Subject: Servo motor with pinion for a painting robot joint

We build painting robots and need a brushless servo motor for one joint, with a holding brake, a resolver and a helical pinion that drives the first wheel of our gearbox. We need 500 a year.

The motor has to give 1.5 N m continuously at 4,000 rpm and 4.5 N m at peak, in both directions, from our drive's 325 V DC bus (230 V, 630 W). With the power off it must hold at least 2 N m. The drive does the stopping. The cabinet has a 24 V brake output, a thermistor input and a board for a one-speed resolver at 7 V, 10 kHz.

The gearbox has a flat face with a 36 H7 bore, 12 mm deep, and four M6 threads on an 80 mm circle at 45 degrees. Its wheel is right-hand: normal module 1.25, pressure angle 20 degrees, helix 20 degrees, face 9 mm wide and centred 23.5 mm ahead of the mounting face. The ratio needs 12 pinion teeth with a profile shift of 0.2. There is 40 mm of depth for the pinion. Gear oil reaches the joint and must stay out of the motor.

Behind the face there is room 80 mm square and 240 mm long, cable outlets included. Mass may be 3.5 kg. We want two rear leads: power, at least 150 mm, with an eight-way latching plug; feedback, at least 80 mm, with a nine-way D-sub.

The motor works in still air up to 40 °C, without a fan, and should meet IP54. The arm provides the explosion protection. Silicone is banned in paint shops. A worn pinion must be replaceable without opening the motor.

The maker should be an ordinary motor builder, with machining, presswork, winding, heat treatment and grinding, and suppliers of castings, forgings, profiles, sintered parts, mouldings, sheet metal and plating.

# The design

**1. What the wheel does to the motor**

The pitch diameter is 12 × 1.25 / cos 20° = 15.96 mm. At 4.5 N m the tangential force is 4.5 / 0.00798 = 564 N. With the 218 N radial part, that makes 605 N across the shaft, and the helix adds 205 N of thrust, which reverses with the torque. At rated torque the thrust is 68 N. The force acts 23.5 mm ahead of the flange, so the front end decides the shaft.

**2. Brake in front, resolver behind**

The order is pinion, seal, front bearing, brake, stator, rear bearing, resolver. A brake at the rear would be easier to reach, but it would crowd the resolver and lengthen the thin shaft tail. In front, its body also clamps the outer ring of the locating bearing, and it ends over 110 mm from the resolver. The price is that its leads must pass the stator and that changing it means drawing the rotor.

**3. Torque from a 60 mm stator**

- The stack is 60 mm across and 70 mm long, with nine teeth and a six-pole rotor. Each tooth carries 56 turns of 0.63 mm wire.
- At 0.6 N m per ampere, 1.5 N m takes 2.5 A, and 4.5 N m takes 7.5 A, a little more with saturation.
- The line voltage at 4,000 rpm without load is 0.6 / √3 × 419 = 145 V, against 230 V from the bus. At peak the hot winding adds about 30 V, and its inductance more, which is yet to be worked out.
- Hot copper loses 3 × 2.5² × 1.7 × 1.4 = 45 W. A 50 mm stack would need 1.4 times the current and lose about half as much again, which a motor without a fan can't shed.
- Four ring magnets sit on a steel sleeve under an aramid band 31.2 mm across. In the 32 mm bore this leaves a 0.4 mm gap.

**4. A pinion with its own shank**

Teeth cut on the motor shaft would be stiffest. But their 19 mm tips could not pass the 18 mm throat and the 13 mm seal from behind, and worn teeth would scrap the rotor. So the pinion is one piece with a 13 mm shank, which an M5 screw draws into a 1:10 taper in the shaft.

- With 5 kN in the screw and friction of 0.12, the taper holds 0.12 × 5,000 / 0.17 × 5.9 mm = 21 N m. A hexagon behind it still drives if the screw slackens.
- Bending at the socket's mouth, with the thrust acting 8 mm off the axis, is at most (605 × 26.1 + 205 × 8) / 197 = 88 MPa.
- The seal runs on the shank, so a new pinion brings a new seal track.

**5. Bearings for thrust both ways**

The front bearing is a 6203. Its 17 mm bore leaves 1.8 mm of shaft between the taper socket and the circlip groove; a 15 mm bearing would leave under 1 mm. Circlip and shaft collar hold its inner ring, and housing and brake its outer ring. At peak it carries 605 × 181.5 / 147, about 750 N, across the shaft and 205 N along it.

The 6001 at the rear floats against two wave washers of 80 N together, which is more than the rated thrust.

**6. Holding without power**

The bought brake is 54 mm across. Six springs of 29 N press on two friction faces: 174 × 2 × 0.4 × 18.4 mm = 2.56 N m, sold as 2.5 N m. Its disc slides on a keyed square hub.

**7. A body that leaves room for four M6 screws**

The flange is 72 mm square and the body 70 mm. Corner flutes of 6.5 mm radius clear a 10 mm M6 head by 0.5 mm. The body splits into front housing, main housing, rear housing and cover, so that each bearing and the stator are reached from an open end. Spigots centre the two housing joints, and one dowel in each sets its angle.

The stator is shrunk in by 0.057 to 0.172 mm. Rated heat takes about 0.054 mm of this, so a 3 mm pin also carries the torque.

**8. Oil, dust and silicone**

A fluororubber lip seal sits in the pilot. A 36 × 2.5 O-ring, tied loose to the motor for delivery, goes in a 2 mm deep recess in the flange face and is squeezed by a fifth. O-rings seal both housing joints, a gasket the cover and glands the leads. No bought sleeve, seal or compound contains silicone.

**9. Leads past the stator and out at the rear**

- A ring board on the rear insulator links the coils and carries the star point.
- The brake's two leads slide through a notch in the stator's rim.
- Seven leads pass the rear wall in a rubber bush: three phases, two for the brake and two for the thermistors. The earth lead starts behind that wall, at its own screw.
- Slack under the cover lets it lift 50 mm. A collar in the cover keeps that slack off the turning shaft end.

**10. Making 500 a year**

- Front and rear housings: turned and milled from 6061 square bar. Castings would still need every seat cut.
- Main housing: extruded 6063 profile, bored in one chucking.
- Cover: milled from plate; its gasket is die cut.
- Laminations: stamped, 100,000 a year.
- End insulators: moulded. Slot liners and wedges: laser cut from film and creased.
- Shaft: 42CrMo4, turned, hardened and ground. Pinion: 16MnCr5, hobbed and case hardened, with only its shank ground.
- Rotor sleeve and balance rings: turned.
- Connection board: four-layer FR4, etched and drilled.
- Resolver washer and cleats: laser cut.
- Bought: brake, resolver, magnets, bearings, seals, screws, glands and plugs.

**11. Assembly and service**

1. Bond the stack, insulate, wind, wedge, solder the board and impregnate.
2. Heat the main housing to 180 °C and shrink it over the stator, with the notch on the pin. Once it is cold, thread the brake's leads through their notch.
3. Shrink the front balance ring and the sleeve on the shaft, bond the magnets and shrink on the rear ring, which they could not pass. Band and magnetise; fit the brake hub and balance.
4. Press on the rear bearing, slide on the brake, press on the front bearing and fit the circlip.
5. Slide the front housing over them and screw the brake to it.
6. Feed this unit into the stator on a guide. Plug in the brake with the joint 30 mm open, then close it.
7. Fit the rear housing, pinion, resolver, earth lead and cover, then the plugs.

To change a pinion, slacken its screw a turn, grip behind the teeth and push on the screw's head. The shaft takes the force, not the bearing.

**12. Check against the brief**

- 1.5 and 4.5 N m at 4,000 rpm: to be tested. The winding is estimated at 122 °C in 40 °C air, only 8 °C under the thermistors' 130 °C. In air alone, 55 W with the brake's share, on 0.06 m² at about 10 W/m²K, would put even the body near 130 °C. So the gearbox must take heat: the buyer must say how much it can, and the estimate be redone.
- Holding 2 N m: met, 2.5 N m. The coil's pull falls to about 205 N at a gap worn from 0.2 to 0.25 mm, against 174 N of springs, so wear life is short and the brake must not be used for stopping. How many stops in a power cut it survives is open; its maker must say.
- Room: met, 72 mm square and 214 mm long with glands; 34 mm ahead of the flange.
- Mass 3.5 kg: to be weighed. I started from an allowance of 2.7 kg, but the pieces add up to about 3.1 kg.
- Gearbox interface: met, with a 36 h6 pilot 9 mm long, four 7 mm holes on 80 mm, and left-hand teeth from 18 to 29 mm ahead for a wheel at 19 to 28 mm. The cover's edge lies 0.4 mm inside the M6 screws' axes, so they need a long ball-ended key held slightly askew.
- Leads: met, about 200 mm and 100 mm with their plugs.
- Cabinet: met by the ratings of the bought parts, a 24 V brake, a one-speed resolver for 7 V at 10 kHz and three thermistors in series.
- IP54 and oil sealing: to be tested on the body. The two plugs are not sealed and need a protected place in the arm; if the buyer has none, they must become sealed types.
- No silicone: met for sleeves, seals and compounds; bearing grease and lead insulation are to be confirmed with their suppliers.
- Pinion change with the motor closed: met, with a puller.
- 500 a year: met by the processes chosen, except that the connection board needs a supplier outside the brief's list; not costed.

Other trade-offs:

- The flanks are not ground, so the teeth are thinned for 0.1 mm of backlash, and noise is to be tested.
- Rearward thrust above 80 N, at about 1.8 N m, moves the shaft through the front bearing's play. Unless the buyer can allow that, the washers must push with over 205 N.
- The 1.8 mm wall at the circlip groove needs a stress sum that counts the notch, and then a fatigue test.

design.py (build123d, millimetres) builds the pieces and their assembly, and ends with product, the parts list, where each made piece names the folder of its shop programs. Its other words: bodies: what moves as one, the first standing still; joins: how the copies of a body hold; joints: a tree, each at 0 in the pose drawn; after: joints that move first; holds_by: the pair that keeps a setting, or hand, or load; flexible: thin and springy; stops: copies that meet at the end of a range; springs: their two ends; cables: drawn only; order: each copy with the way it comes from, and how far; show: about six seconds of the product at work; stands: false if it is held, hung or bolted down; mounted: what a wall, door or bench holds; part_of: the larger machine; in_place: wound, tied or threaded where it sits; yearly: how many are made in a year; spec: the ratings, loads, sizes and flows of such a product; drives: what moves each axis; tools: tool points with their payload; tolerances: datums, sizes and fits that matter, by piece. Part 1 of 2:

FILE: design.py
"""Brushless servo motor for a robot joint, with holding brake, resolver and helical pinion.

Stations (..._Z) are depths behind the flange face. Angles about the shaft are counted as seen from the rear.
"""
import math

from build123d import *


# ---- Body
FRAME = 70
FLUTE_DEPTH, FLUTE_R, LIP_R = 12.5, 6.5, 2.5
FLANGE, FLANGE_T, FLANGE_R = 72, 10, 6
FRONT_L, MAIN_L, REAR_L = 41, 130, 17
REAR_Z = FRONT_L + MAIN_L
MOUNT_PCD, MOUNT_D, MOUNT_ANGLES = 80, 7, (45, 135, 225, 315)
TIE_PCD, TIE_ANGLES = 68, (30, 150, 210, 330)
TIE_CBORE, FRONT_CBORE_L = 7.5, 6.5
PILOT_D, PILOT_L, PILOT_LEAD, PILOT_TIP_D = 36, 9, 2.5, 34.2  # h6 in the gearbox
RECESS_D, RECESS_L = 44, 2  # face groove for an O-ring 36 x 2.5
EDGE, SEAM = 0.4, 0.25  # broken edges and lead-ins; the broken edges at the housings' seams
M3_CLEAR, M4_CLEAR = 3.4, 4.5
TAP_DRILL = {3: 2.5, 4: 3.3, 5: 4.2}
PITCH = {3: 0.5, 4: 0.7, 5: 0.8}
SPRING_WASHER = (3.1, 5.6, 1)  # DIN 7980 M3: bore, outside, thickness

# ---- Housing joints
SPIGOT_BORE, SPIGOT_PLAY = 60, 0.05
FRONT_SPIGOT_L, REAR_SPIGOT_L = 6, 9
SEAL_GROOVE_D, SEAL_GROOVE_W, SEAL_GROOVE_IN = 57.6, 2, 2  # for an O-ring 57 x 1.5
HOUSING_SEAL = (57, 1.5)
TIE_TAP, TIE_DRILL = 12, 15
REAR_CBORE_L = 5
VOID_WALL, VOID_FROM, VOID_R = 1.6, 7, 1  # the extrusion's four corners without a screw are hollow
LIGHTEN_D, LIGHTEN_L = 7, 30  # and so are the front housing's
DOWEL_D, DOWEL_L, DOWEL_AT, DOWEL_ANGLE = 3, 8, 33.7, 19  # one in each joint, so that the end housings go on one way only
DOWEL_CLEAR, DOWEL_IN, DOWEL_DRILL = 3.2, 4.5, 5.5

# ---- Front end inside
SEAL_D, SEAL_OD, SEAL_W, SEAL_BORE_L = 13, 24, 7, 7.3
THROAT_D, CLIP_ROOM_D, CLIP_ROOM_Z = 18, 28, 1
FRONT_BEARING = (17, 40, 12, 24.4)  # 6203 C3, the locating bearing: bore, outside, width, over the inner ring
FRONT_BEARING_Z, RING_PROUD = 5, 0.2  # its outer ring stands proud of the seat at every tolerance, so the brake clamps it
CIRCLIP_GROOVE_D, CIRCLIP_GROOVE_W, CIRCLIP_T = 16.2, 1.1, 1  # DIN 471, 17 x 1
FRONT_ROOM_D = 54.6

# ---- Holding brake, 2.5 N m: six springs of 29 N, two faces of friction 0.4 at radius 18.4
# At 110 C and 21.6 V its coil pulls 280 N across the new gap and 205 N across a gap worn to 0.25, against 174 N.
BRAKE_Z, BRAKE_D, BRAKE_PILOT_L, BRAKE_PLAY = FRONT_BEARING_Z + FRONT_BEARING[2], 54, 8, 0.05
BRAKE_BODY_L, BRAKE_GAP, ARMATURE_T, DISC_T, COUNTERPLATE_T = 18, 0.2, 3.5, 5, 2.5
BRAKE_BORE, BRAKE_RECESS_L, PLATE_D, PLATE_BORE, DISC_D = 23, 1, 53.5, 32, 42
BRAKE_COIL_ID, BRAKE_COIL_OD, BRAKE_COIL_L = 32, 42, 14.5
BRAKE_PCD, BRAKE_HOLE, SPACER_D = 48, 3.2, 5
BRAKE_SCREW_ANGLES = (60, 180, 300)
BRAKE_SPRING_ANGLES = [a + side for a in BRAKE_SCREW_ANGLES for side in (-40, 40)]
SPRING_D, SPRING_WIRE, SPRING_POCKET_L = 4, 0.7, 10  # eight working coils, 13.6 long when free
BRAKE_TAP, BRAKE_DRILL = 10.5, 12.5
LEAD_ANGLE, BRAKE_LUG_W, BRAKE_LUG_Z, BRAKE_LUG_L, BRAKE_LEAD_AT = 240, 3, 5, 3, 25.3  # its socket stands next to the stator's lead notch
POLE_Z = BRAKE_Z + BRAKE_BODY_L
ARMATURE_Z = POLE_Z + BRAKE_GAP
DISC_Z = ARMATURE_Z + ARMATURE_T
COUNTERPLATE_Z = DISC_Z + DISC_T
BRAKE_END_Z = COUNTERPLATE_Z + COUNTERPLATE_T
SOCKET, SOCKET_AT, SOCKET_WALL = (4.5, 9, 6), 24, 0.7  # on the counterplate: radial, along its mouth, high
BRAKE_PLUG_IN, BRAKE_PLUG_OUT, BRAKE_PLUG_H, BRAKE_PLUG_GRIP = 5, 3.5, 4, 0.04
HUB_Z, HUB_L, HUB_D, HUB_AF, HUB_BORE = DISC_Z + 0.5, 11, 31, 26, 22  # it ends short of the armature, which covers the whole inner pole
HUB_PLAY, HUB_LEAD = 0.08, 0.8

# ---- Stator: 9 teeth of 56 turns of 0.63 wire, star, 0.6 N m per ampere, 1.7 ohms a phase
STATOR_D, STATOR_BORE, SHRINK = SPIGOT_BORE, 32, 0.09
STACK_Z, SHEET_T, SHEETS = 64, 0.35, 200
STACK_L = round(SHEETS * SHEET_T, 2)
TEETH, TOOTH_W, TIP_AT, YOKE_AT, SLOT_MOUTH, SLOT_R, SLOT_BACK_R = 9, 5.6, 17.2, 25.8, 2.5, 0.5, 12
TOOTH_PITCH = 360 / TEETH
TOOTH_ANGLES = [270 + k * TOOTH_PITCH for k in range(TEETH)]
KEY_NOTCH_W, LEAD_NOTCH_W, NOTCH_AT, NOTCH_R = 3.1, 2.7, 28.1, 0.5  # one behind each tooth; the pin enters only the first
STATOR_PIN_L, STATOR_PIN_AT, STATOR_PIN_Z = 6, 28.4, STACK_Z + STACK_L - 6  # clocks the stack, and takes its torque however hot the housing is
STATOR_PIN_HOLE = 2.98  # H7, under the m6 pin's size: the hole is open to the outside
SHOULDER_BORE, SHOULDER_RAMP = 59, 3
LINER_T, LINER_R, LINER_FLAP = 0.25, 0.3, 2.35  # the flaps leave 2.1 of the mouth open for a winding needle of 1.6
WEDGE_T, WEDGE_W, WEDGE_R, WEDGE_FROM, WEDGE_TO = 0.35, 1.6, 0.35, 3.4, 26.3  # its arms lap the flaps: 2.6 of creepage from copper to iron
INSULATOR_T, INSULATOR_D, INSULATOR_BORE = 3, 56, 32.2
INNER_FENCE_H, INNER_FENCE_W, OUTER_FENCE_H, OUTER_FENCE_W, OUTER_FENCE_TO = 4.5, 8, 7, 12, 27.3
FENCE_DRAFT, FENCE_R = 0.6, 0.4
WOUND_L = STACK_L + 2 * INSULATOR_T
END_TURN, COIL_PLAY, COIL_GAP = 4, 0.1, 2  # the gap is the needle's lane, and then the wedge's
COIL_L = WOUND_L + 2 * END_TURN
COIL_END_Z = STACK_Z + STACK_L + INSULATOR_T + END_TURN
PTC_D, PTC_L, PTC_AT = 2.2, 5, 20.5  # one bead on a coil of each phase

# ---- Connection board on the rear fences: it links the coils, and carries the star point and the phase leads
BOARD_Z, BOARD_T, BOARD_BORE = STACK_Z + STACK_L + INSULATOR_T + OUTER_FENCE_H, 1.6, 34
PHASES, PAD_AT, TAIL_HOLE, LEAD_HOLE = 3, 24.4, 0.9, 1.4
COIL_START, COIL_FINISH = -11, 11  # degrees from the tooth's middle
PTC_HOLE, PTC_HOLE_AT, PTC_HOLE_ANGLES = 2.5, 22, (-TOOTH_PITCH / 2, (PHASES - 0.5) * TOOTH_PITCH)

# ---- Rotor: 4 ring magnets, magnetised in place with 6 poles, skewed over one cogging period
ROWS = 4
MAGNET_BORE, MAGNET_D, BOND, BAND_BOND = 25, 30.6, 0.075, 0.015  # the bond lines under and over the rings
SLEEVE_BORE, SLEEVE_D = 17, MAGNET_BORE - 2 * BOND
ROW_L = STACK_L / ROWS
AIR_GAP = 0.4
RING_BORE, RING_D, RING_L = 16.98, 30, 3  # tighter than the sleeve, as warm brass grows more than the shaft
HUB_KEY, RESOLVER_KEY = (4, 10, 2.5, 1.8), (2, 10, 1.2, 1)  # DIN 6885: width, length, in shaft, in hub
RESOLVER_KEY_ANGLE = 180  # opposite the hub's key, for balance

# ---- Rear end inside
REAR_BEARING, FLOAT_PLAY = (12, 28, 8, 17.1), 0.02  # 6001; its outer ring floats
REAR_BEARING_Z, BOSS_Z, BOSS_D, BOSS_LEAD, REAR_THROAT_D = 154, 153, 35, 0.8, 22
WAVES, WAVE_OD, WAVE_ID, WAVE_T, WAVE_H = 2, 27.6, 23, 0.3, 1.4  # nested, they push with 80 N: more than the thrust at rated torque
WAVE_Z = REAR_BEARING_Z + REAR_BEARING[2]
RESOLVER_Z, RESOLVER_D, RESOLVER_L, RESOLVER_BORE = 166, 36.83, 16, 9.52  # frameless size 15
RESOLVER_RIM, RESOLVER_GROOVE_D, RESOLVER_GROOVE_W, RESOLVER_ROTOR_D = 2.36, 34.3, 2, 20
RESOLVER_SEAT_D, RESOLVER_SEAT_L, RESOLVER_LEAD_ANGLE = 36.88, 2, 90  # its leads leave midway between two cleats
END_WASHER_D, END_WASHER_T = 14, 4  # thick enough to bridge the rotor's bore under the screw's 4 kN
FLOOR_Z = RESOLVER_Z + RESOLVER_SEAT_L
WIRE_ROOM_D, LAND_D = 56, 50.5
LAND_Z = RESOLVER_Z + RESOLVER_RIM  # each cleat is a lever: heel on this land, toe on the resolver's rim
CLEAT_D, CLEAT_T, CLEAT_FLAT, CLEAT_AT, CLEAT_ANGLES = 10, 1.5, 3.8, 22.5, (30, 150, 270)
EARTH_AT, EARTH_ANGLE, EARTH_TURN, TERMINAL_T = 22.2, 0, -100, 0.75
PHASE_ANGLE, WIRE_HOLE_AT, WIRE_HOLE_D = TOOTH_ANGLES[1], 23.5, 6.5
BUSH_D, BUSH_BORE, BUSH_L, BUSH_Z = 6.6, 5.2, 9, 160.5  # guards the leads from the hole's edges

# ---- Cover
COVER, COVER_T, COVER_FLAT, COVER_R = 71, 7, 41, 3
SCALLOP_R, SCALLOP_DEPTH, SCALLOP_Y = 7, 1.5, 10
GASKET_D, GASKET_T, GASKET_RECESS_D, GASKET_RECESS_L = 62, 1.5, 64.8, 1.2  # squeezed a fifth when the cover lands on metal
COVER_Z = REAR_Z + REAR_L
BACK_Z = COVER_Z + COVER_T
COVER_PCD, COVER_ANGLES = 70, (60, 120, 240, 300)
COVER_CBORE, COVER_CBORE_L, COVER_TAP, COVER_DRILL = 6, 3.2, 7.5, 9.5
COVER_LIP_D, COVER_LIP_L, COVER_POCKET_D, COVER_FLOOR = 55.8, 2, 53, 2.5
POWER_GLAND = {"thread": 12, "pitch": 1.5, "spanner": 14, "high": 19, "hexagon": 4.6, "neck": 11.6, "seal": 9.1, "bore": 7.3, "locknut": 15}
SIGNAL_GLAND = {"thread": 8, "pitch": 1, "spanner": 11, "high": 14, "hexagon": 3.5, "neck": 8.6, "seal": 6.6, "bore": 5.4, "locknut": 11}
GLAND_THREAD_L, GLAND_CLEAR, LOCKNUT_T = 6, 0.3, 2.8
POWER_AT, POWER_ANGLE, SIGNAL_AT, SIGNAL_ANGLE = 17, 135, 19.5, 270
GUARD_D, GUARD_BORE, GUARD_GAP, LOCKNUT_PLAY = 22, 16, 0.5, 0.2  # a collar that keeps the slack leads off the turning end of the shaft
GUARD_L = COVER_Z - RESOLVER_Z - RESOLVER_L - GUARD_GAP
GUARD_FLAT = POWER_AT - POWER_GLAND["locknut"] / 2 - LOCKNUT_PLAY  # beside the power gland's locknut

# ---- Pinion: left hand, normal module
PINION_TEETH, MODULE, HELIX, PRESSURE_ANGLE, SHIFT, BACKLASH = 12, 1.25, -20, 20, 0.2, 0.1
PINION_Z, PINION_L, PINION_NECK_L, PINION_TIP_FROM, PINION_TEETH_TO = -9, 25, 6.5, 9, 20
COLLAR_D, SINK_D, SINK_IN, PINION_HEAD_D = 13.2, 11.2, 0.2, 10
HEAD_ROOM_D, HEAD_ROOM_L = 11.4, 1.5
PITCH_D = PINION_TEETH * MODULE / math.cos(math.radians(HELIX))
PINION_D = round(PITCH_D + 2 * MODULE * (1 + SHIFT), 1)
PINION_SCREW_Z = PINION_Z - PINION_L + SINK_IN
MESH_Z = PINION_Z - (PINION_TIP_FROM + PINION_TEETH_TO) / 2

# ---- Pinion's shank: the seal runs on it, and the screw draws its 1 : 10 taper into the shaft with 5 kN, which holds 21 N m
TAPER, TAPER_Z, TAPER_L, TAPER_FIT = 0.1, 0, 22, 0.01
DRIVE_AF, DRIVE_L, DRIVE_PLAY = 9, 5, 0.1  # the hexagon at its end drives even if the screw is slack
PINION_BORE, PINION_SCREW_L = 5.3, 70
SOCKET_END_Z = TAPER_Z + TAPER_L + 1
DRIVE_END_Z = TAPER_Z + TAPER_L + DRIVE_L
DRIVE_PILOT, BROACH_Z, PILOT_END_Z = 9.2, DRIVE_END_Z + 0.5, DRIVE_END_Z + 2

# ---- Shaft: where each step ends, and its diameter
NOSE_Z, NOSE_TAP, NOSE_DRILL = 2, 36, 38.5
TAIL_Z, TAIL_TAP, TAIL_DRILL = RESOLVER_Z + RESOLVER_L - 0.5, 9, 11.5  # short of the resolver's face, so that the end screw clamps it
BEARING_FIT, HUB_FIT, SLEEVE_FIT, RESOLVER_PLAY = 0.01, 0.035, 0.04, 0.02  # the seats' upper limits; the hub's is p6, the sleeve's s6
SHAFT_CHAMFER, RELIEF_W, RELIEF_DEPTH = 0.3, 1.1, 0.2
SHAFT_STEPS = {
    "front bearing": (BRAKE_Z, FRONT_BEARING[0] + BEARING_FIT),
    "collar": (HUB_Z, 21.2),
    "hub": (HUB_Z + HUB_L, HUB_BORE + HUB_FIT),
    "shoulder": (HUB_Z + HUB_L + 2.5, 24),
    "stop": (STACK_Z - RING_L, 20),
    "rotor": (STACK_Z + STACK_L + RING_L + 1, SLEEVE_BORE + SLEEVE_FIT),
    "neck": (REAR_BEARING_Z, 14.8),
    "rear bearing": (RESOLVER_Z, REAR_BEARING[0] + BEARING_FIT),
    "resolver": (TAIL_Z, RESOLVER_BORE - RESOLVER_PLAY),
}
SHAFT_GROOVES = [  # from, width, diameter
    (FRONT_BEARING_Z - CIRCLIP_GROOVE_W, CIRCLIP_GROOVE_W, CIRCLIP_GROOVE_D),
    (BRAKE_Z - RELIEF_W, RELIEF_W, FRONT_BEARING[0] - 2 * RELIEF_DEPTH),
    (HUB_Z + HUB_L - RELIEF_W, RELIEF_W, HUB_BORE - 2 * RELIEF_DEPTH),
    (STACK_Z - RING_L, RELIEF_W, SLEEVE_BORE - 2 * RELIEF_DEPTH),
    (REAR_BEARING_Z, RELIEF_W, REAR_BEARING[0] - 2 * RELIEF_DEPTH),
]
KEYWAYS = [  # middle, key, diameter of the seat, angle
    (HUB_Z + HUB_L / 2, HUB_KEY, HUB_BORE, 0),
    (RESOLVER_Z + RESOLVER_L / 2, RESOLVER_KEY, RESOLVER_BORE, RESOLVER_KEY_ANGLE),
]
CENTRE_D = 4.6
WAIST_D, WAIST_RAMP, SLEEVE_SEAT_L = 13.5, 4, 12  # the rotor's sleeve sits on both its ends

# ---- Pigtails and labels, in the product's frame
AXIS_HEIGHT = FLANGE / 2
PHASE_WIRE, SMALL_WIRE, PTC_WIRE, SIGNAL_WIRE, TAIL_WIRE = 1.6, 1.2, 0.9, 0.8, 0.7
INNER_SLEEVE_D, INNER_SLEEVE_BORE, SLEEVES_Z = 6.4, 5.2, BACK_Z - 2.5
BUNDLE = {"U": (0, -1.15), "V": (1.15, 0), "W": (-1.15, 0), "earth": (0, 1.15), "brake -": (1.4, -1.4), "brake +": (1.4, 1.4),
          "PTC 1": (-1.3, -1.3), "PTC 2": (-1.3, 1.3)}
CONTACTS = ("PTC 1", "brake -", "U", "V", "W", "earth", "PTC 2", "brake +")
POWER_LOOP = [(177, WIRE_HOLE_AT, 291), (179.5, WIRE_HOLE_AT, 250), (183, 22.5, 205), (185, 19.3, 158)]  # station, radius, angle: slack that lets the cover lift 50
SIGNAL_LOOP = [(174.5, 23, 78), (177.5, 22.5, 35), (182.5, 21.5, 340), (185, 20.3, 291)]  # the same for the resolver's leads
BRAKE_LOOP_Z, BRAKE_LOOP_AT, NOTCH_LEAD_AT = 50.5, 28.5, 28.8  # the brake's leads lie along the bore, too short to reach the hub
SLEEVE_START, SLEEVE_WAY, SLEEVE_WALL = (12.5, 231, 52.5), (-23, 118, 58), 0.6
TIED_D, TIES_AT = 11.5, (9, 64, 131)
SLEEVE_L, TIED_L = 137, 4
SLEEVE_ROWS = [  # along, diameter, aside: the flared mouth, the two loose lengths and the end
    [(0, 18, 0), (3.5, 15.5, 0), (7, TIED_D, 0)],
    [(11, TIED_D, 0), (23, 16, -1), (36, 17.5, -2), (50, 16, -1.5), (62, TIED_D, 0)],
    [(66, TIED_D, 0), (82, 15, 0.5), (99, 16.5, 1.5), (115, 17, 2), (129, TIED_D, 0)],
    [(133, TIED_D, 0), (SLEEVE_L, 12.5, 0)]]
MARKER_D, MARKER_L = 10.5, 6
PLUG_AT, PLUG_TURN = (-14.5, 359.5, 113.5), (-49, -35, 3)
PLUG_L, PLUG_W, PLUG_T, PLUG_SKIRT, PLUG_PITCH = 37, 22, 13.5, 9, 5
PLUG_MOUTH_L, PLUG_RIM_L, PLUG_RAIL, PLUG_LATCH_L = 10, 2.5, 2.4, 9
SIGNAL_SLEEVE_D, SIGNAL_SLEEVE_BORE = 4.2, 3
SIGNAL_RUN = [(-9, 220, 11.5), (-28, 219, 3), (-42, 228, 5.5), (-56, 241, 11.5)]
SIGNAL_END_WAY = (-0.62, 0.68, 0.38)
DSUB_AT, DSUB_TURN = (-52.5, 252.5, 21), (-82, 26, -60)
MOUNT_RING, MOUNT_RING_AT, MOUNT_RING_TURN = (36, 2.5), (48.5, 28.5, 52.5), (169, -52, 42)
TIE_WIRE_D, TIE_WIRE_ON_RING, TIE_WIRE_ENTRY = 0.3, 67, -80
TIE_WIRE_TAIL = [(18, 53.5, 78.5), (30, 36, 68.5), (32, 27.5, 65), (32, 19, 64)]
TIE_WIRE_CORNER = [(32, -1.3, 68), (34.8, -0.4, 70.4), (39, 4, 68)]
TIE_WIRE_HOOK = [(42.5, 17, 60.5), (40, 23, 62.5), (34.5, 28, 63), (30.5, 31, 66), (28, 35.5, 71), (25, 41.5, 77.5), (23, 38.5, 75), (18, 37.5, 75.5), (14, 41, 78)]
LABEL_T = 0.1
TOP_LABEL, TOP_LABEL_AT = (47, 86, 5), (2, 101)
SIDE_LABEL, SIDE_LABEL_AT = (19, 53, 1.5), (4.5, 91)
PLUG_LABEL = (PLUG_RAIL, PLUG_L - PLUG_MOUTH_L - PLUG_RIM_L - 2, 0.5)

BASE = (Align.CENTER, Align.CENTER, Align.MIN)
TOP = (Align.CENTER, Align.CENTER, Align.MAX)


def polar(r, angle):
    return r * math.cos(math.radians(angle)), r * math.sin(math.radians(angle))


def circle_of(pcd, angles):
    return [polar(pcd / 2, a) for a in angles]


def half_section(points):
    """A closed outline of (diameter, z) points, to revolve about z."""
    with BuildSketch(Plane.XZ, mode=Mode.PRIVATE) as section:
        with BuildLine():
            Polyline([(d / 2, z) for d, z in points], close=True)
        make_face()
    return section.sketch


def bush_section(bore, outside, length, edge):
    """A ring from z = 0 with all four edges broken."""
    e = 2 * edge
    return half_section([(bore + e, 0), (outside - e, 0), (outside, edge), (outside, length - edge),
                         (outside - e, length), (bore + e, length), (bore, length - edge), (bore, edge)])


def drill_point(d):
    return d / 2 * math.tan(math.radians(20))


def tapped_holes(spots, z, way, size, tap, drill):
    """Blind threads, plain at the major diameter, from the face at z toward way (1 or -1)."""
    core = TAP_DRILL[size]
    section = half_section([(0, 0), (size, 0), (size, way * tap), (core, way * tap), (core, way * drill), (0, way * (drill + drill_point(core)))])
    hole = revolve(section, Axis.Z, mode=Mode.PRIVATE)
    return [Pos(x, y, z) * hole for x, y in spots]


def blind_hole(d, depth):
    """A drilled hole from z = 0 toward +z."""
    return revolve(half_section([(0, 0), (d, 0), (d, depth), (0, depth + drill_point(d))]), Axis.Z, mode=Mode.PRIVATE)


def body_corners():
    """The fluted square as (x, y, radius) corners, anticlockwise."""
    side, wall = FRAME / 2, FRAME / 2 - FLUTE_DEPTH
    quarter = [(side, wall, LIP_R), (wall, wall, FLUTE_R), (wall, side, LIP_R)]
    return [(x * c - y * s, x * s + y * c, r) for c, s in ((1, 0), (0, 1), (-1, 0), (0, -1)) for x, y, r in quarter]


def cover_corners():
    side, flat = COVER / 2, COVER_FLAT / 2
    return [(x * c - y * s, x * s + y * c, COVER_R) for c, s in ((1, 0), (0, 1), (-1, 0), (0, -1)) for x, y in ((side, flat), (flat, side))]


def rounded_outline(corners):
    with BuildSketch(mode=Mode.PRIVATE) as outline:
        Polygon([(x, y) for x, y, _ in corners], align=None)
        for x, y, r in corners:
            if r:
                fillet(outline.vertices().sort_by_distance((x, y, 0))[0], r)
    return outline.sketch


def spigot_points(root, length, way):
    """(diameter, z) along a spigot with its O-ring groove, from the root to the tip."""
    d, tip = SPIGOT_BORE - SPIGOT_PLAY, root + way * length
    near, far = tip - way * (SEAL_GROOVE_IN + SEAL_GROOVE_W), tip - way * SEAL_GROOVE_IN
    return [(d, root), (d, near), (SEAL_GROOVE_D, near), (SEAL_GROOVE_D, far), (d, far), (d, tip - way * EDGE), (d - 2 * EDGE, tip)]


# ---- Housings

DOWEL_SPOT = polar(DOWEL_AT, DOWEL_ANGLE)


def front_bore_points():
    """(diameter, z) through brake room, brake pilot, bearing seat and the circlip's room, from the rear."""
    end, seat, pilot = FRONT_L + FRONT_SPIGOT_L, FRONT_BEARING[1], BRAKE_D + BRAKE_PLAY
    entry, floor = BRAKE_Z + BRAKE_PILOT_L, BRAKE_Z - RING_PROUD
    return [(FRONT_ROOM_D + 2 * EDGE, end), (FRONT_ROOM_D, end - EDGE), (FRONT_ROOM_D, entry + 1), (pilot, entry), (pilot, floor),
            (seat + 2 * EDGE, floor), (seat, floor - EDGE), (seat, FRONT_BEARING_Z), (CLIP_ROOM_D, FRONT_BEARING_Z), (CLIP_ROOM_D, CLIP_ROOM_Z), (THROAT_D, CLIP_ROOM_Z)]


def seal_bore_points():
    floor = SEAL_BORE_L - PILOT_L
    return [(SEAL_OD + EDGE * 1.5, -PILOT_L), (SEAL_OD, -PILOT_L + 2 * EDGE), (SEAL_OD, floor), (THROAT_D, floor)]


def make_front_housing():
    with BuildPart() as housing:
        with BuildSketch():
            RectangleRounded(FLANGE, FLANGE, FLANGE_R)
        extrude(amount=FLANGE_T)
        chamfer(housing.edges().group_by(Axis.Z)[0], EDGE / 2)
        extrude(Plane.XY.offset(FLANGE_T) * rounded_outline(body_corners()), amount=FRONT_L - FLANGE_T)
        with BuildSketch():
            Circle(RECESS_D / 2)
        extrude(amount=RECESS_L, mode=Mode.SUBTRACT)
        revolve(half_section([(0, RECESS_L), (PILOT_D, RECESS_L), (PILOT_D, PILOT_LEAD - PILOT_L), (PILOT_TIP_D, -PILOT_L), (0, -PILOT_L)]), Axis.Z)
        revolve(half_section([(0, FRONT_L), *spigot_points(FRONT_L, FRONT_SPIGOT_L, 1), (0, FRONT_L + FRONT_SPIGOT_L)]), Axis.Z)
        revolve(half_section([(0, FRONT_L + FRONT_SPIGOT_L), *front_bore_points(), *seal_bore_points()[::-1], (0, -PILOT_L)]), Axis.Z, mode=Mode.SUBTRACT)
        with Locations(circle_of(MOUNT_PCD, MOUNT_ANGLES)):
            Cylinder(MOUNT_D / 2, FLANGE_T, align=BASE, mode=Mode.SUBTRACT)
            Cone(MOUNT_D / 2 + EDGE, MOUNT_D / 2, EDGE, align=BASE, mode=Mode.SUBTRACT)
        with Locations(circle_of(TIE_PCD, TIE_ANGLES)):
            Cylinder(M4_CLEAR / 2, FRONT_L, align=BASE, mode=Mode.SUBTRACT)
            Cylinder(TIE_CBORE / 2, FRONT_CBORE_L, align=BASE, mode=Mode.SUBTRACT)
            Cone(TIE_CBORE / 2 + EDGE / 2, TIE_CBORE / 2, EDGE / 2, align=BASE, mode=Mode.SUBTRACT)
        add(tapped_holes(circle_of(BRAKE_PCD, BRAKE_SCREW_ANGLES), BRAKE_Z - RING_PROUD, -1, 3, BRAKE_TAP, BRAKE_DRILL), mode=Mode.SUBTRACT)
        add(Location((*DOWEL_SPOT, FRONT_L), (180, 0, 0)) * blind_hole(DOWEL_CLEAR, DOWEL_IN), mode=Mode.SUBTRACT)
        with Locations([Location((x, y, FRONT_L), (180, 0, 0)) for x, y in circle_of(TIE_PCD, COVER_ANGLES)]):
            add(blind_hole(LIGHTEN_D, LIGHTEN_L), mode=Mode.SUBTRACT)
    return housing.part


def main_bore_points():
    """(diameter, z) from the front face: spigot seat, the stator's shoulder, and one bore for stator and rear spigot."""
    front, shoulder, mouth = FRONT_SPIGOT_L + 0.5, STACK_Z - FRONT_L, SPIGOT_BORE + 2 * EDGE
    return [(mouth, 0), (SPIGOT_BORE, 3 * EDGE), (SPIGOT_BORE, front), (SHOULDER_BORE, front + SHOULDER_RAMP), (SHOULDER_BORE, shoulder), (STATOR_D, shoulder),
            (SPIGOT_BORE, MAIN_L - 3 * EDGE), (mouth, MAIN_L)]


def voids():
    with BuildSketch(mode=Mode.PRIVATE) as outline:
        Rectangle(FRAME - 2 * (FLUTE_DEPTH + VOID_WALL), FRAME - 2 * VOID_WALL)
        Rectangle(2 * VOID_FROM, FRAME, mode=Mode.SUBTRACT)
        Circle(SPIGOT_BORE / 2 + VOID_WALL, mode=Mode.SUBTRACT)
        fillet(outline.vertices(), VOID_R)
    return outline.sketch


def make_main_housing():
    with BuildPart() as housing:
        extrude(rounded_outline(body_corners()), amount=MAIN_L)
        chamfer(housing.edges().group_by(Axis.Z)[0] + housing.edges().group_by(Axis.Z)[-1], SEAM)
        extrude(voids(), amount=MAIN_L, dir=(0, 0, 1), mode=Mode.SUBTRACT)
        revolve(half_section([(0, 0), *main_bore_points(), (0, MAIN_L)]), Axis.Z, mode=Mode.SUBTRACT)
        add(tapped_holes(circle_of(TIE_PCD, TIE_ANGLES), 0, 1, 4, TIE_TAP, TIE_DRILL), mode=Mode.SUBTRACT)
        add(tapped_holes(circle_of(TIE_PCD, TIE_ANGLES), MAIN_L, -1, 4, TIE_TAP, TIE_DRILL), mode=Mode.SUBTRACT)
        with Locations(Pos(*DOWEL_SPOT, 0), Location((*DOWEL_SPOT, MAIN_L), (180, 0, 0))):
            add(blind_hole(DOWEL_D, DOWEL_DRILL), mode=Mode.SUBTRACT)
        with Locations(Plane((0, 0, STATOR_PIN_Z - FRONT_L), z_dir=(*polar(1, TOOTH_ANGLES[0]), 0))):
            Cylinder(STATOR_PIN_HOLE / 2, FRAME, align=BASE, mode=Mode.SUBTRACT)
    return housing.part


def rear_bearing_points():
    """(diameter, z) through the bearing seat to the wave washers' shoulder, from the boss."""
    face, seat, floor = BOSS_Z - REAR_Z, REAR_BEARING[1] + FLOAT_PLAY, WAVE_Z + WAVE_H + (WAVES - 1) * WAVE_T - REAR_Z
    return [(seat + 2 * BOSS_LEAD, face), (seat, face + BOSS_LEAD), (seat, floor), (REAR_THROAT_D, floor)]


def wire_room_points():
    """(diameter, z) through the wiring room and the resolver's seat, from the rear."""
    land, floor, seat = LAND_Z - REAR_Z, FLOOR_Z - REAR_Z, RESOLVER_Z - REAR_Z
    return [(WIRE_ROOM_D + 2 * EDGE, REAR_L), (WIRE_ROOM_D, REAR_L - EDGE), (WIRE_ROOM_D, land), (LAND_D, land), (LAND_D, floor),
            (RESOLVER_SEAT_D + 2 * EDGE, floor), (RESOLVER_SEAT_D, floor - EDGE), (RESOLVER_SEAT_D, seat), (REAR_THROAT_D, seat)]


FLOOR_THREADS = [*circle_of(2 * CLEAT_AT, CLEAT_ANGLES), polar(EARTH_AT, EARTH_ANGLE)]
WIRE_HOLE = polar(WIRE_HOLE_AT, PHASE_ANGLE)


def make_rear_housing():
    boss = BOSS_Z - REAR_Z
    with BuildPart() as housing:
        extrude(rounded_outline(body_corners()), amount=REAR_L)
        chamfer(housing.edges().group_by(Axis.Z)[-1], SEAM)
        revolve(half_section([(0, 0), *spigot_points(0, REAR_SPIGOT_L, -1), (BOSS_D, -REAR_SPIGOT_L), (BOSS_D, boss + EDGE), (BOSS_D - 2 * EDGE, boss), (0, boss)]), Axis.Z)
        revolve(half_section([(0, boss), *rear_bearing_points(), *wire_room_points()[::-1], (0, REAR_L)]), Axis.Z, mode=Mode.SUBTRACT)
        with Locations(Plane.XY.offset(REAR_L)), Locations(circle_of(TIE_PCD, TIE_ANGLES)):
            CounterBoreHole(M4_CLEAR / 2, TIE_CBORE / 2, REAR_CBORE_L, REAR_L)
        with BuildSketch():
            with Locations(WIRE_HOLE):
                Circle(WIRE_HOLE_D / 2)
            with Locations(FLOOR_THREADS):
                Circle(3 / 2)
        extrude(amount=-REAR_SPIGOT_L, mode=Mode.SUBTRACT)
        add(tapped_holes(circle_of(COVER_PCD, COVER_ANGLES), REAR_L, -1, 3, COVER_TAP, COVER_DRILL), mode=Mode.SUBTRACT)
        add(Pos(*DOWEL_SPOT, 0) * blind_hole(DOWEL_CLEAR, DOWEL_IN), mode=Mode.SUBTRACT)
    return housing.part


OUTLETS = [(polar(POWER_AT, POWER_ANGLE), POWER_GLAND["thread"] + GLAND_CLEAR), (polar(SIGNAL_AT, SIGNAL_ANGLE), SIGNAL_GLAND["thread"] + GLAND_CLEAR)]


def cover_outline():
    with BuildSketch(mode=Mode.PRIVATE) as outline:
        add(rounded_outline(cover_corners()))
        with Locations((COVER / 2 + SCALLOP_R - SCALLOP_DEPTH, SCALLOP_Y)):
            Circle(SCALLOP_R, mode=Mode.SUBTRACT)
    return outline.sketch


def make_rear_cover():
    with BuildPart() as cover:
        extrude(cover_outline(), amount=COVER_T)
        chamfer(cover.edges().group_by(Axis.Z)[0] + cover.edges().group_by(Axis.Z)[-1], EDGE)
        Cylinder(COVER_LIP_D / 2, COVER_LIP_L, align=TOP)
        chamfer(cover.edges().group_by(Axis.Z)[0], EDGE)
        with BuildSketch():
            Circle(GASKET_RECESS_D / 2)
            Circle(COVER_LIP_D / 2, mode=Mode.SUBTRACT)
        extrude(amount=GASKET_RECESS_L, mode=Mode.SUBTRACT)
        with Locations((0, 0, COVER_T - COVER_FLOOR)):
            Cylinder(COVER_POCKET_D / 2, COVER_T + COVER_LIP_L, align=TOP, mode=Mode.SUBTRACT)
        with BuildSketch(Plane.XY.offset(-GUARD_L)):
            Circle(GUARD_D / 2)
            with PolarLocations(GUARD_FLAT + GUARD_D / 2, 1, POWER_ANGLE):
                Rectangle(GUARD_D, GUARD_D, mode=Mode.SUBTRACT)
            Circle(GUARD_BORE / 2, mode=Mode.SUBTRACT)
        extrude(amount=GUARD_L + COVER_T - COVER_FLOOR)
        chamfer(cover.faces().sort_by(Axis.Z)[0].outer_wire().edges(), EDGE / 2)
        with Locations(Plane.XY.offset(COVER_T)), Locations(circle_of(COVER_PCD, COVER_ANGLES)):
            CounterBoreHole(M3_CLEAR / 2, COVER_CBORE / 2, COVER_CBORE_L, COVER_T)
        for (x, y), hole in OUTLETS:
            with Locations((x, y, COVER_T)):
                Cylinder(hole / 2, COVER_FLOOR, align=TOP, mode=Mode.SUBTRACT)
    return cover.part


def make_cover_gasket():
    with BuildPart() as gasket:
        with BuildSketch():
            Circle(GASKET_D / 2)
            Circle(WIRE_ROOM_D / 2, mode=Mode.SUBTRACT)
        extrude(amount=GASKET_T)
    return gasket.part


def make_resolver_cleat():
    with BuildPart() as cleat:
        with BuildSketch():
            Circle(CLEAT_D / 2)
            with Locations((CLEAT_FLAT, 0)):
                Rectangle(CLEAT_D, CLEAT_D, align=(Align.MIN, Align.CENTER), mode=Mode.SUBTRACT)
            Circle(M3_CLEAR / 2, mode=Mode.SUBTRACT)
        extrude(amount=CLEAT_T)
    return cleat.part


# ---- Stator

def slot_point(along, aside):
    """A point given along and beside a tooth, in the frame of the slot next to it."""
    point = Vector(along, aside).rotate(Axis.Z, -TOOTH_PITCH / 2)
    return point.X, point.Y


def slot_corners():
    """One slot along +x as (x, y, radius) corners, anticlockwise; its mouth runs into the bore."""
    half = math.radians(TOOTH_PITCH / 2)
    lip = slot_point(TIP_AT, TIP_AT * math.tan(half) - SLOT_MOUTH / 2 / math.cos(half))
    side = [(STATOR_BORE / 2 - 1, lip[1], 0), (*lip, 0), (*slot_point(TIP_AT, TOOTH_W / 2), SLOT_R), (*slot_point(YOKE_AT, TOOTH_W / 2), SLOT_R)]
    return [*side, (YOKE_AT / math.cos(half), 0, SLOT_BACK_R), *[(x, -y, r) for x, y, r in side[::-1]]]


def notch_corners(width):
    """A notch in the rim, behind the tooth at +x."""
    out = STATOR_D / 2 + 1
    return [(NOTCH_AT, -width / 2, NOTCH_R), (out, -width / 2, 0), (out, width / 2, 0), (NOTCH_AT, width / 2, NOTCH_R)]


NOTCHES = [(k * TOOTH_PITCH, LEAD_NOTCH_W if k else KEY_NOTCH_W) for k in range(TEETH)]


def make_lamination():
    with BuildPart() as sheet:
        with BuildSketch():
            Circle((STATOR_D + SHRINK) / 2)
            Circle(STATOR_BORE / 2, mode=Mode.SUBTRACT)
            with PolarLocations(0, TEETH, TOOTH_PITCH / 2):
                add(rounded_outline(slot_corners()), mode=Mode.SUBTRACT)
            for angle, width in NOTCHES:
                add(rounded_outline(notch_corners(width)), rotation=angle, mode=Mode.SUBTRACT)
        extrude(amount=SHEET_T)
    return sheet.part


def liner_corners(inset):
    """The liner's folds as (x, y, radius), so far inside the slot's wall."""
    fold = LINER_R + LINER_T - inset
    side = [(*slot_point(TIP_AT + inset, TOOTH_W / 2 + LINER_FLAP), 0), (*slot_point(TIP_AT + inset, TOOTH_W / 2 + inset), fold), (*slot_point(YOKE_AT - inset, TOOTH_W / 2 + inset), fold)]
    return [*side, ((YOKE_AT - inset) / math.cos(math.radians(TOOTH_PITCH / 2)), 0, SLOT_BACK_R - inset), *[(x, -y, r) for x, y, r in side[::-1]]]


def make_slot_liner():
    with BuildPart() as liner:
        extrude(rounded_outline(liner_corners(0) + liner_corners(LINER_T)[::-1]), amount=WOUND_L)
    return liner.part


def wedge_corners(inset):
    """The wedge's folds as (x, y, radius), so far inside the face that it turns to the coils: an arm, the doubled stem, the other arm."""
    half, along, y = math.radians(TOOTH_PITCH / 2), TIP_AT + LINER_T + WEDGE_T - inset, WEDGE_W / 2 - inset
    side = [(*slot_point(along, WEDGE_FROM), 0), ((along - y * math.sin(half)) / math.cos(half), -y, WEDGE_R + inset), (WEDGE_TO - inset, -y, WEDGE_R + WEDGE_T - inset)]
    return [*side, *[(x, -y, r) for x, y, r in side[::-1]]]


def make_slot_wedge():
    """Pushed in after winding: its arms shut the slot's mouth, and its stem parts the two phases."""
    with BuildPart() as wedge:
        extrude(rounded_outline(wedge_corners(0) + wedge_corners(WEDGE_T)[::-1]), amount=COIL_L, dir=(0, 0, 1))
    return wedge.part


def make_end_insulator():
    with BuildPart() as insulator:
        with BuildSketch():
            Circle(INSULATOR_D / 2)
            Circle(INSULATOR_BORE / 2, mode=Mode.SUBTRACT)
            with PolarLocations(0, TEETH, TOOTH_PITCH / 2):
                add(rounded_outline(slot_corners()), mode=Mode.SUBTRACT)
        extrude(amount=INSULATOR_T)
        for start, end, width, high in ((INSULATOR_BORE / 2 + 0.05, TIP_AT - 0.02, INNER_FENCE_W, INNER_FENCE_H), (YOKE_AT + 0.05, OUTER_FENCE_TO, OUTER_FENCE_W, OUTER_FENCE_H)):
            with BuildSketch(Plane.XY.offset(INSULATOR_T)):  # fences that keep the end turns on the teeth
                with PolarLocations((start + end) / 2, TEETH):
                    Rectangle(end - start, width)
            extrude(amount=high, taper=FENCE_DRAFT)
        with BuildSketch(Plane.XZ) as roots:  # fillets at the fences' feet, where the turns press
            with Locations(((TIP_AT + YOKE_AT) / 2, INSULATOR_T)):
                Rectangle(YOKE_AT - TIP_AT + FENCE_R, FENCE_R, align=(Align.CENTER, Align.MIN))
                RectangleRounded(YOKE_AT - TIP_AT, INNER_FENCE_H, FENCE_R, align=(Align.CENTER, Align.MIN), mode=Mode.SUBTRACT)
        pair = extrude(roots.sketch, amount=TOOTH_W / 2, both=True, mode=Mode.PRIVATE)
        with PolarLocations(0, TEETH):
            add(pair)
    return insulator.part


def make_coil():
    """The turns round the tooth at +x, drawn as one body."""
    half = math.radians(TOOTH_PITCH / 2)
    with BuildPart() as coil:
        for along in (TIP_AT + LINER_T + WEDGE_T + COIL_PLAY, YOKE_AT - FENCE_R):
            with BuildSketch(Plane.YZ.offset(along)):
                RectangleRounded(2 * along * math.tan(half) - COIL_GAP / math.cos(half), COIL_L, END_TURN - 1)
        loft()
        Cylinder(WEDGE_TO, 2 * COIL_L, rotation=(0, 0, 180), mode=Mode.INTERSECT)
        Box(STATOR_D, TOOTH_W + 2 * LINER_T + COIL_PLAY, WOUND_L, mode=Mode.SUBTRACT)
    return coil.part


def make_thermistor():
    with BuildPart() as bead:
        with BuildSketch(Plane.XZ):
            with Locations((0, PTC_D / 2)):
                RectangleRounded(PTC_D + 0.6, PTC_D, 0.8)
        extrude(amount=PTC_L / 2, both=True)
    return bead.part


def make_connection_board():
    """The bare board, with the first tooth at +x."""
    teeth = [k * TOOTH_PITCH for k in range(TEETH)]
    with BuildPart() as board:
        with BuildSketch():
            Circle(INSULATOR_D / 2)
            Circle(BOARD_BORE / 2, mode=Mode.SUBTRACT)
            with Locations(circle_of(2 * PAD_AT, [tooth + end for tooth in teeth for end in (COIL_START, COIL_FINISH)])):
                Circle(TAIL_HOLE / 2, mode=Mode.SUBTRACT)
            with Locations(circle_of(2 * PAD_AT, teeth[:PHASES])):
                Circle(LEAD_HOLE / 2, mode=Mode.SUBTRACT)
            with Locations(circle_of(2 * PTC_HOLE_AT, PTC_HOLE_ANGLES)):
                Circle(PTC_HOLE / 2, mode=Mode.SUBTRACT)
        extrude(amount=BOARD_T)
    return board.part


# ---- Rotor

def shaft_spans():
    """For each step of the shaft, its (diameter, z) points from nose to tail, with its chamfers."""
    steps = list(SHAFT_STEPS.values())
    spans, start, edge = {}, NOSE_Z, SHAFT_CHAMFER
    for k, (name, (end, d)) in enumerate(SHAFT_STEPS.items()):
        rises = k == 0 or steps[k - 1][1] < d
        falls = k == len(steps) - 1 or steps[k + 1][1] < d
        spans[name] = [(d - 2 * edge, start), (d, start + edge)] if rises else [(d, start)]
        spans[name] += [(d, end - edge), (d - 2 * edge, end)] if falls else [(d, end)]
        start = end
    return spans


def taper_d(z):
    """The diameter of the pinion's taper at a station."""
    return SEAL_D - TAPER * (z - TAPER_Z)


def socket_points():
    """(diameter, z) down the taper socket in the shaft's nose; its mouth is a 60 degree centre."""
    mouth = NOSE_Z + 2 * SHAFT_CHAMFER
    return [(taper_d(mouth) + 2 * SHAFT_CHAMFER + 0.1, NOSE_Z), *[(taper_d(z) - TAPER_FIT, z) for z in (mouth, SOCKET_END_Z)], (DRIVE_PILOT, SOCKET_END_Z)]


def waist_points():
    """(diameter, z) along the relief between the sleeve's two seats."""
    seat, start, end = SHAFT_STEPS["rotor"][1], STACK_Z + SLEEVE_SEAT_L, STACK_Z + STACK_L - SLEEVE_SEAT_L
    return [(seat, start), (WAIST_D, start + WAIST_RAMP), (WAIST_D, end - WAIST_RAMP), (seat, end)]


def make_shaft():
    with BuildPart() as shaft:
        revolve(half_section([(0, NOSE_Z), *sum(shaft_spans().values(), []), (0, TAIL_Z)]), Axis.Z)
        revolve(half_section(waist_points()), Axis.Z, mode=Mode.SUBTRACT)
        for start, width, d in SHAFT_GROOVES:
            revolve(half_section([(d, start), (d + 2, start), (d + 2, start + width), (d, start + width)]), Axis.Z, mode=Mode.SUBTRACT)
        for middle, (width, length, depth, _), seat, angle in KEYWAYS:
            with BuildSketch(Plane.YZ.rotated((0, 0, angle)).offset(seat / 2 - depth)):
                with Locations((0, middle)):
                    SlotOverall(length, width, rotation=90)
            extrude(amount=width, mode=Mode.SUBTRACT)
        revolve(half_section([(0, NOSE_Z), *socket_points(), (DRIVE_PILOT, PILOT_END_Z), (0, PILOT_END_Z + drill_point(DRIVE_PILOT))]), Axis.Z, mode=Mode.SUBTRACT)
        with BuildSketch(Plane.XY.offset(SOCKET_END_Z)):
            RegularPolygon((DRIVE_AF + DRIVE_PLAY) / 2, 6, major_radius=False)
        extrude(amount=BROACH_Z - SOCKET_END_Z, mode=Mode.SUBTRACT)
        add(tapped_holes([(0, 0)], NOSE_Z, 1, 5, NOSE_TAP, NOSE_DRILL), mode=Mode.SUBTRACT)
        add(tapped_holes([(0, 0)], TAIL_Z, -1, 4, TAIL_TAP, TAIL_DRILL), mode=Mode.SUBTRACT)
        revolve(half_section([(0, TAIL_Z), (CENTRE_D, TAIL_Z), (0, TAIL_Z - CENTRE_D / 2 / math.tan(math.radians(30)))]), Axis.Z, mode=Mode.SUBTRACT)  # 60 degree centre
    return shaft.part


def keyway(bore, key, length):
    """A broached keyway toward +x."""
    return Solid.make_box(bore / 2 + key[3], key[0], length, Plane((0, -key[0] / 2, 0)))


def make_rotor_sleeve():
    with BuildPart() as sleeve:
        revolve(bush_section(SLEEVE_BORE, SLEEVE_D, STACK_L, EDGE), Axis.Z)
    return sleeve.part


def make_balance_ring():
    with BuildPart() as ring:
        revolve(bush_section(RING_BORE, RING_D, RING_L, EDGE), Axis.Z)
    return ring.part


def make_magnet():
    with BuildPart() as magnet:
        revolve(bush_section(MAGNET_BORE, MAGNET_D, ROW_L - 0.1, SHAFT_CHAMFER), Axis.Z)
    return magnet.part


def tube(bore, outside, length):
    with BuildPart() as piece:
        with BuildSketch():
            Circle(outside / 2)
            Circle(bore / 2, mode=Mode.SUBTRACT)
        extrude(amount=length)
    return piece.part


def make_resolver_washer():
    return tube(M4_CLEAR, END_WASHER_D, END_WASHER_T)


def make_rotor_band():
    return tube(MAGNET_D + 2 * BAND_BOND, STATOR_BORE - 2 * AIR_GAP, STACK_L)


def pinion_blank_points():
    """(diameter, z) along the outside, from the shank's end; z = 0 lies in the pilot's face, and +z is frontward."""
    c, end, small, large = SHAFT_CHAMFER, PINION_Z - DRIVE_END_Z, PINION_Z - TAPER_Z - TAPER_L, PINION_Z - TAPER_Z
    corners = DRIVE_AF / math.cos(math.radians(30)) - 0.1
    return [(DRIVE_AF - 2 * c, end), (corners, end + 1), (corners, small), (taper_d(TAPER_Z + TAPER_L) - c, small), (taper_d(TAPER_Z + TAPER_L - c), small + c), (SEAL_D, large),
            (SEAL_D, PINION_NECK_L), (PINION_D, PINION_TIP_FROM), (PINION_D, PINION_TEETH_TO - 2 * c), (PINION_D - 4 * c, PINION_TEETH_TO),
            (COLLAR_D, PINION_TEETH_TO), (COLLAR_D, PINION_L - c), (COLLAR_D - 2 * c, PINION_L)]


def pinion_bore_points():
    """(diameter, z) through the head's recess, the countersink and the bore, from the tip."""
    floor, top = PINION_L - HEAD_ROOM_L, PINION_L - SINK_IN
    return [(HEAD_ROOM_D, PINION_L), (HEAD_ROOM_D, floor), (SINK_D - 2 * (top - floor), floor), (PINION_BORE, top - (SINK_D - PINION_BORE) / 2), (PINION_BORE, PINION_Z - DRIVE_END_Z)]

def tooth_gap():
    """The transverse section of one involute gap, centred on +x."""
    helix, normal = math.radians(HELIX), math.radians(PRESSURE_ANGLE)
    pressure = math.atan(math.tan(normal) / math.cos(helix))
    base, root, out = PITCH_D / 2 * math.cos(pressure), PITCH_D / 2 - MODULE * (1.25 - SHIFT), PINION_D / 2 + 0.5
    at_pitch = (math.pi / 2 - 2 * SHIFT * math.tan(normal)) / PINION_TEETH + BACKLASH / PITCH_D

    def flank(r, side):
        roll = math.acos(base / r)
        return polar(r, side * math.degrees(at_pitch - math.tan(pressure) + pressure + math.tan(roll) - roll))

    radii = [base + 0.02 + (out - base) * k / 5 for k in range(6)]
    with BuildSketch(mode=Mode.PRIVATE) as gap:
        with BuildLine():
            left, right = (Spline([flank(r, side) for r in radii]) for side in (1, -1))
            heel = root + 0.08 * MODULE, 0.42 * MODULE  # left by the hob's rounded tip
            Spline(left @ 0, heel, (root, 0), (heel[0], -heel[1]), right @ 0, tangents=[-(left % 0), right % 0])
            Line(left @ 1, right @ 1)
        make_face()
    return gap.sketch.face()


def make_pinion():
    twist = math.degrees(math.tan(math.radians(HELIX)) / (PITCH_D / 2))  # degrees a millimetre
    start = Location((0, 0, -1), (0, 0, -twist)) * tooth_gap()
    gap = Solid.extrude_linear_with_rotation(start, (0, 0, -1), (0, 0, PINION_TEETH_TO + 2), twist * (PINION_TEETH_TO + 2))
    with BuildPart() as pinion:
        revolve(half_section([*pinion_blank_points(), *pinion_bore_points()]), Axis.Z)
        with PolarLocations(0, PINION_TEETH, 180 / PINION_TEETH):
            add(gap, mode=Mode.SUBTRACT)
        with BuildSketch(Plane.XY.offset(PINION_Z - DRIVE_END_Z)):
            Circle(SEAL_D / 2)
            RegularPolygon(DRIVE_AF / 2, 6, major_radius=False, mode=Mode.SUBTRACT)
        extrude(amount=DRIVE_L, mode=Mode.SUBTRACT)
    return pinion.part


# ---- Brake and resolver, as sold

def lead_notch():
    """The way of the coil's leads along the rim."""
    with BuildSketch(mode=Mode.PRIVATE) as notch:
        with PolarLocations(BRAKE_LEAD_AT - SMALL_WIRE, 1, LEAD_ANGLE):
            Rectangle(BRAKE_D / 2, BRAKE_LUG_W, align=(Align.MIN, Align.CENTER))
    return notch.sketch


def make_brake_magnet():
    """Its front face clamps the bearing's outer ring, and is recessed clear of the inner one."""
    floor = BRAKE_BODY_L - BRAKE_COIL_L
    with BuildPart() as magnet:
        revolve(half_section([(BRAKE_BORE, BRAKE_RECESS_L), (CLIP_ROOM_D, BRAKE_RECESS_L), (CLIP_ROOM_D, 0), (BRAKE_D - 2 * EDGE, 0), (BRAKE_D, EDGE), (BRAKE_D, BRAKE_BODY_L),
                              (BRAKE_COIL_OD, BRAKE_BODY_L), (BRAKE_COIL_OD, floor), (BRAKE_COIL_ID, floor), (BRAKE_COIL_ID, BRAKE_BODY_L), (BRAKE_BORE, BRAKE_BODY_L)]), Axis.Z)
        with Locations(Plane.XY.offset(BRAKE_BODY_L)):
            with Locations(circle_of(BRAKE_PCD, BRAKE_SCREW_ANGLES)):
                Hole(BRAKE_HOLE / 2)
            with Locations(circle_of(BRAKE_PCD, BRAKE_SPRING_ANGLES)):
                Hole(SPRING_D / 2 + 0.15, SPRING_POCKET_L)
        with Locations((0, 0, BRAKE_LUG_Z)), PolarLocations(BRAKE_PCD / 2, 1, LEAD_ANGLE):
            Box(8, BRAKE_LUG_W, BRAKE_BODY_L, align=BASE, mode=Mode.SUBTRACT)
    return magnet.part


def make_brake_coil():
    with BuildPart() as coil:
        with BuildSketch(Plane.XY.offset(BRAKE_BODY_L - BRAKE_COIL_L)):
            Circle(BRAKE_COIL_OD / 2)
            Circle(BRAKE_COIL_ID / 2, mode=Mode.SUBTRACT)
        extrude(amount=BRAKE_COIL_L - 0.3)
        with Locations((0, 0, BRAKE_LUG_Z)), PolarLocations(BRAKE_PCD / 2 - 0.5, 1, LEAD_ANGLE):  # the lug that the leads leave from
            Box(6, BRAKE_LUG_W, BRAKE_LUG_L, align=BASE)
    return coil.part


def make_brake_armature():
    with BuildPart() as plate:
        with BuildSketch():
            Circle(PLATE_D / 2)
            Circle(BRAKE_BORE / 2, mode=Mode.SUBTRACT)
            with PolarLocations(BRAKE_PCD / 2 + 3, 3, BRAKE_SCREW_ANGLES[0]):
                SlotCenterToCenter(6, SPACER_D + 0.1, mode=Mode.SUBTRACT)
            add(lead_notch(), mode=Mode.SUBTRACT)
        extrude(amount=ARMATURE_T)
    return plate.part


def make_brake_counterplate():
    with BuildPart() as plate:
        with BuildSketch():
            Circle(PLATE_D / 2)
            Circle(PLATE_BORE / 2, mode=Mode.SUBTRACT)
            with Locations(circle_of(BRAKE_PCD, BRAKE_SCREW_ANGLES)):
                Circle(BRAKE_HOLE / 2, mode=Mode.SUBTRACT)
            add(lead_notch(), mode=Mode.SUBTRACT)
        extrude(amount=COUNTERPLATE_T)
    return plate.part


def brake_plug_outline(grip=0):
    """Across the plug's nose, with the rib that keys it."""
    wide, _, high = SOCKET
    with BuildSketch(Plane.XZ, mode=Mode.PRIVATE) as outline:
        with Locations((0, high / 2)):
            Rectangle(wide - 2 * SOCKET_WALL + grip, BRAKE_PLUG_H + grip)
            Rectangle(wide / 2, 1.5, align=(Align.MAX, Align.CENTER))
    return outline.sketch


def make_brake_socket():
    """Its mouth is toward +y."""
    with BuildPart() as socket:
        Box(*SOCKET, align=BASE)
        extrude(Pos(0, SOCKET[1] / 2) * brake_plug_outline(), amount=BRAKE_PLUG_IN, dir=(0, -1, 0), mode=Mode.SUBTRACT)
    return socket.part


def make_brake_plug():
    """In the socket's coordinates."""
    with BuildPart() as plug:
        extrude(Pos(0, SOCKET[1] / 2 + BRAKE_PLUG_OUT) * brake_plug_outline(BRAKE_PLUG_GRIP), amount=BRAKE_PLUG_IN + BRAKE_PLUG_OUT, dir=(0, -1, 0))
    return plug.part


def hub_outline(play):
    with BuildSketch(mode=Mode.PRIVATE) as outline:
        Circle((HUB_D + play) / 2)
        Rectangle(HUB_AF + play, HUB_AF + play, rotation=45, mode=Mode.INTERSECT)
    return outline.sketch


def make_brake_disc():
    with BuildPart() as disc:
        Cylinder(DISC_D / 2, DISC_T, align=BASE)
        extrude(hub_outline(HUB_PLAY), amount=DISC_T, mode=Mode.SUBTRACT)
        chamfer(disc.faces().sort_by(Axis.Z)[-1].inner_wires()[0].edges(), EDGE)
    return disc.part


def make_brake_hub():
    """The lead-in runs all round its front end, flats and corners."""
    with BuildPart() as hub:
        extrude(hub_outline(0), amount=HUB_L)
        chamfer(hub.edges().group_by(Axis.Z)[0], HUB_LEAD)
        revolve(bush_section(HUB_BORE, HUB_D + 2, HUB_L, SHAFT_CHAMFER), Axis.Z, mode=Mode.INTERSECT)
        add(keyway(HUB_BORE, HUB_KEY, HUB_L), mode=Mode.SUBTRACT)
    return hub.part


def make_brake_spacer():
    # its ends are riveted into magnet and counterplate, so that the brake comes as one; drawn plain
    return tube(BRAKE_HOLE, SPACER_D, COUNTERPLATE_Z - POLE_Z)


def make_brake_spring():
    return tube(SPRING_D - 2 * SPRING_WIRE, SPRING_D, SPRING_POCKET_L + BRAKE_GAP)


def make_resolver_stator():
    with BuildPart() as stator:
        revolve(bush_section(RESOLVER_ROTOR_D + 0.6, RESOLVER_D, RESOLVER_L, 0.2), Axis.Z)
        for z in (RESOLVER_RIM, RESOLVER_L - RESOLVER_RIM - RESOLVER_GROOVE_W):
            with BuildSketch(Plane.XY.offset(z)):
                Circle(RESOLVER_D)
                Circle(RESOLVER_GROOVE_D / 2, mode=Mode.SUBTRACT)
            extrude(amount=RESOLVER_GROOVE_W, mode=Mode.SUBTRACT)
    return stator.part


def make_resolver_rotor():
    with BuildPart() as rotor:
        revolve(bush_section(RESOLVER_BORE, RESOLVER_ROTOR_D, RESOLVER_L, EDGE), Axis.Z)
        add(keyway(RESOLVER_BORE, RESOLVER_KEY, RESOLVER_L), mode=Mode.SUBTRACT)
    return rotor.part


# ---- Standard parts

CAP_HEADS = {3: (5.5, 2.5), 4: (7, 3)}  # ISO 4762: head diameter, key


def cap_screw(size, length):
    head, key = CAP_HEADS[size]
    tip = 0.12 * size
    with BuildPart() as screw:
        revolve(half_section([(0, -length), (size - 2 * tip, -length), (size, tip - length), (size, 0), (head, 0), (head, 0.9 * size), (0.9 * head, size), (0, size)]), Axis.Z)
        with BuildSketch(Plane.XY.offset(size)):
            RegularPolygon(key / 2, 6, major_radius=False)
        extrude(amount=-0.55 * size, mode=Mode.SUBTRACT)
    return screw.part


def make_pinion_screw():
    """The head as sold: the standard's sharp rim is cut back."""
    with BuildPart() as screw:
        revolve(half_section([(0, -PINION_SCREW_L), (4, -PINION_SCREW_L), (5, 0.5 - PINION_SCREW_L), (5, -3.1), (PINION_HEAD_D, (PINION_HEAD_D - SINK_D) / 2), (PINION_HEAD_D, 0), (0, 0)]), Axis.Z)
        with BuildSketch():
            RegularPolygon(3 / 2, 6, major_radius=False)
        extrude(amount=-2.2, mode=Mode.SUBTRACT)
    return screw.part


def inner_ring(bearing):
    bore, _, width, over = bearing
    return tube(bore, over, width)


def outer_ring(bearing):
    _, outside, width, over = bearing
    with BuildPart() as ring:
        add(tube(over + 0.1, outside, width))
        chamfer(ring.edges().filter_by(GeomType.CIRCLE).group_by(SortBy.RADIUS)[-1], 0.3)
    return ring.part


def o_ring(bore, cord):
    with BuildPart() as ring:
        Torus((bore + cord) / 2, cord / 2)
    return ring.part


def dowel(length):
    with BuildPart() as pin:
        Cylinder(DOWEL_D / 2, length, align=BASE)
        chamfer(pin.edges().filter_by(GeomType.CIRCLE), 0.1 * DOWEL_D)
    return pin.part


def parallel_key(key):
    width, length = key[:2]
    with BuildPart() as piece:
        with BuildSketch():
            SlotOverall(length, width)
        extrude(amount=width)
        chamfer(piece.faces().sort_by(Axis.Z)[0].edges() + piece.faces().sort_by(Axis.Z)[-1].edges(), 0.2)
    return piece.part


def make_shaft_seal():
    """The air side on z = 0; the open side with its spring faces the gear oil."""
    r, h, w = SEAL_D / 2, (SEAL_OD - SEAL_D) / 2, SEAL_W
    ring = [(0.93, 0), (1, 0.1), (1, 0.9), (0.93, 1), (0.7, 1), (0.66, 0.95), (0.66, 0.28)]
    lip = [(0.3, 0.28), (0.25, 0.42), (0.28, 0.56), (0.28, 0.76), (0.33, 0.8), (0.33, 0.86), (0.28, 0.92), (0.2, 0.92), (0, 0.72), (0.205, 0.28),
           (0.21, 0.18), (0, 0.1), (0, 0.04), (0.22, 0.02), (0.22, 0)]
    with BuildPart() as seal:
        with BuildSketch(Plane.XZ):
            with BuildLine():
                Polyline(*[(r + a * h, b * w) for a, b in ring], *[(r + a * w, b * w) for a, b in lip], close=True)
            make_face()
            with Locations((r + 0.32 * w, 0.66 * w)):
                Circle(0.07 * w)
        revolve(axis=Axis.Z)
    return seal.part
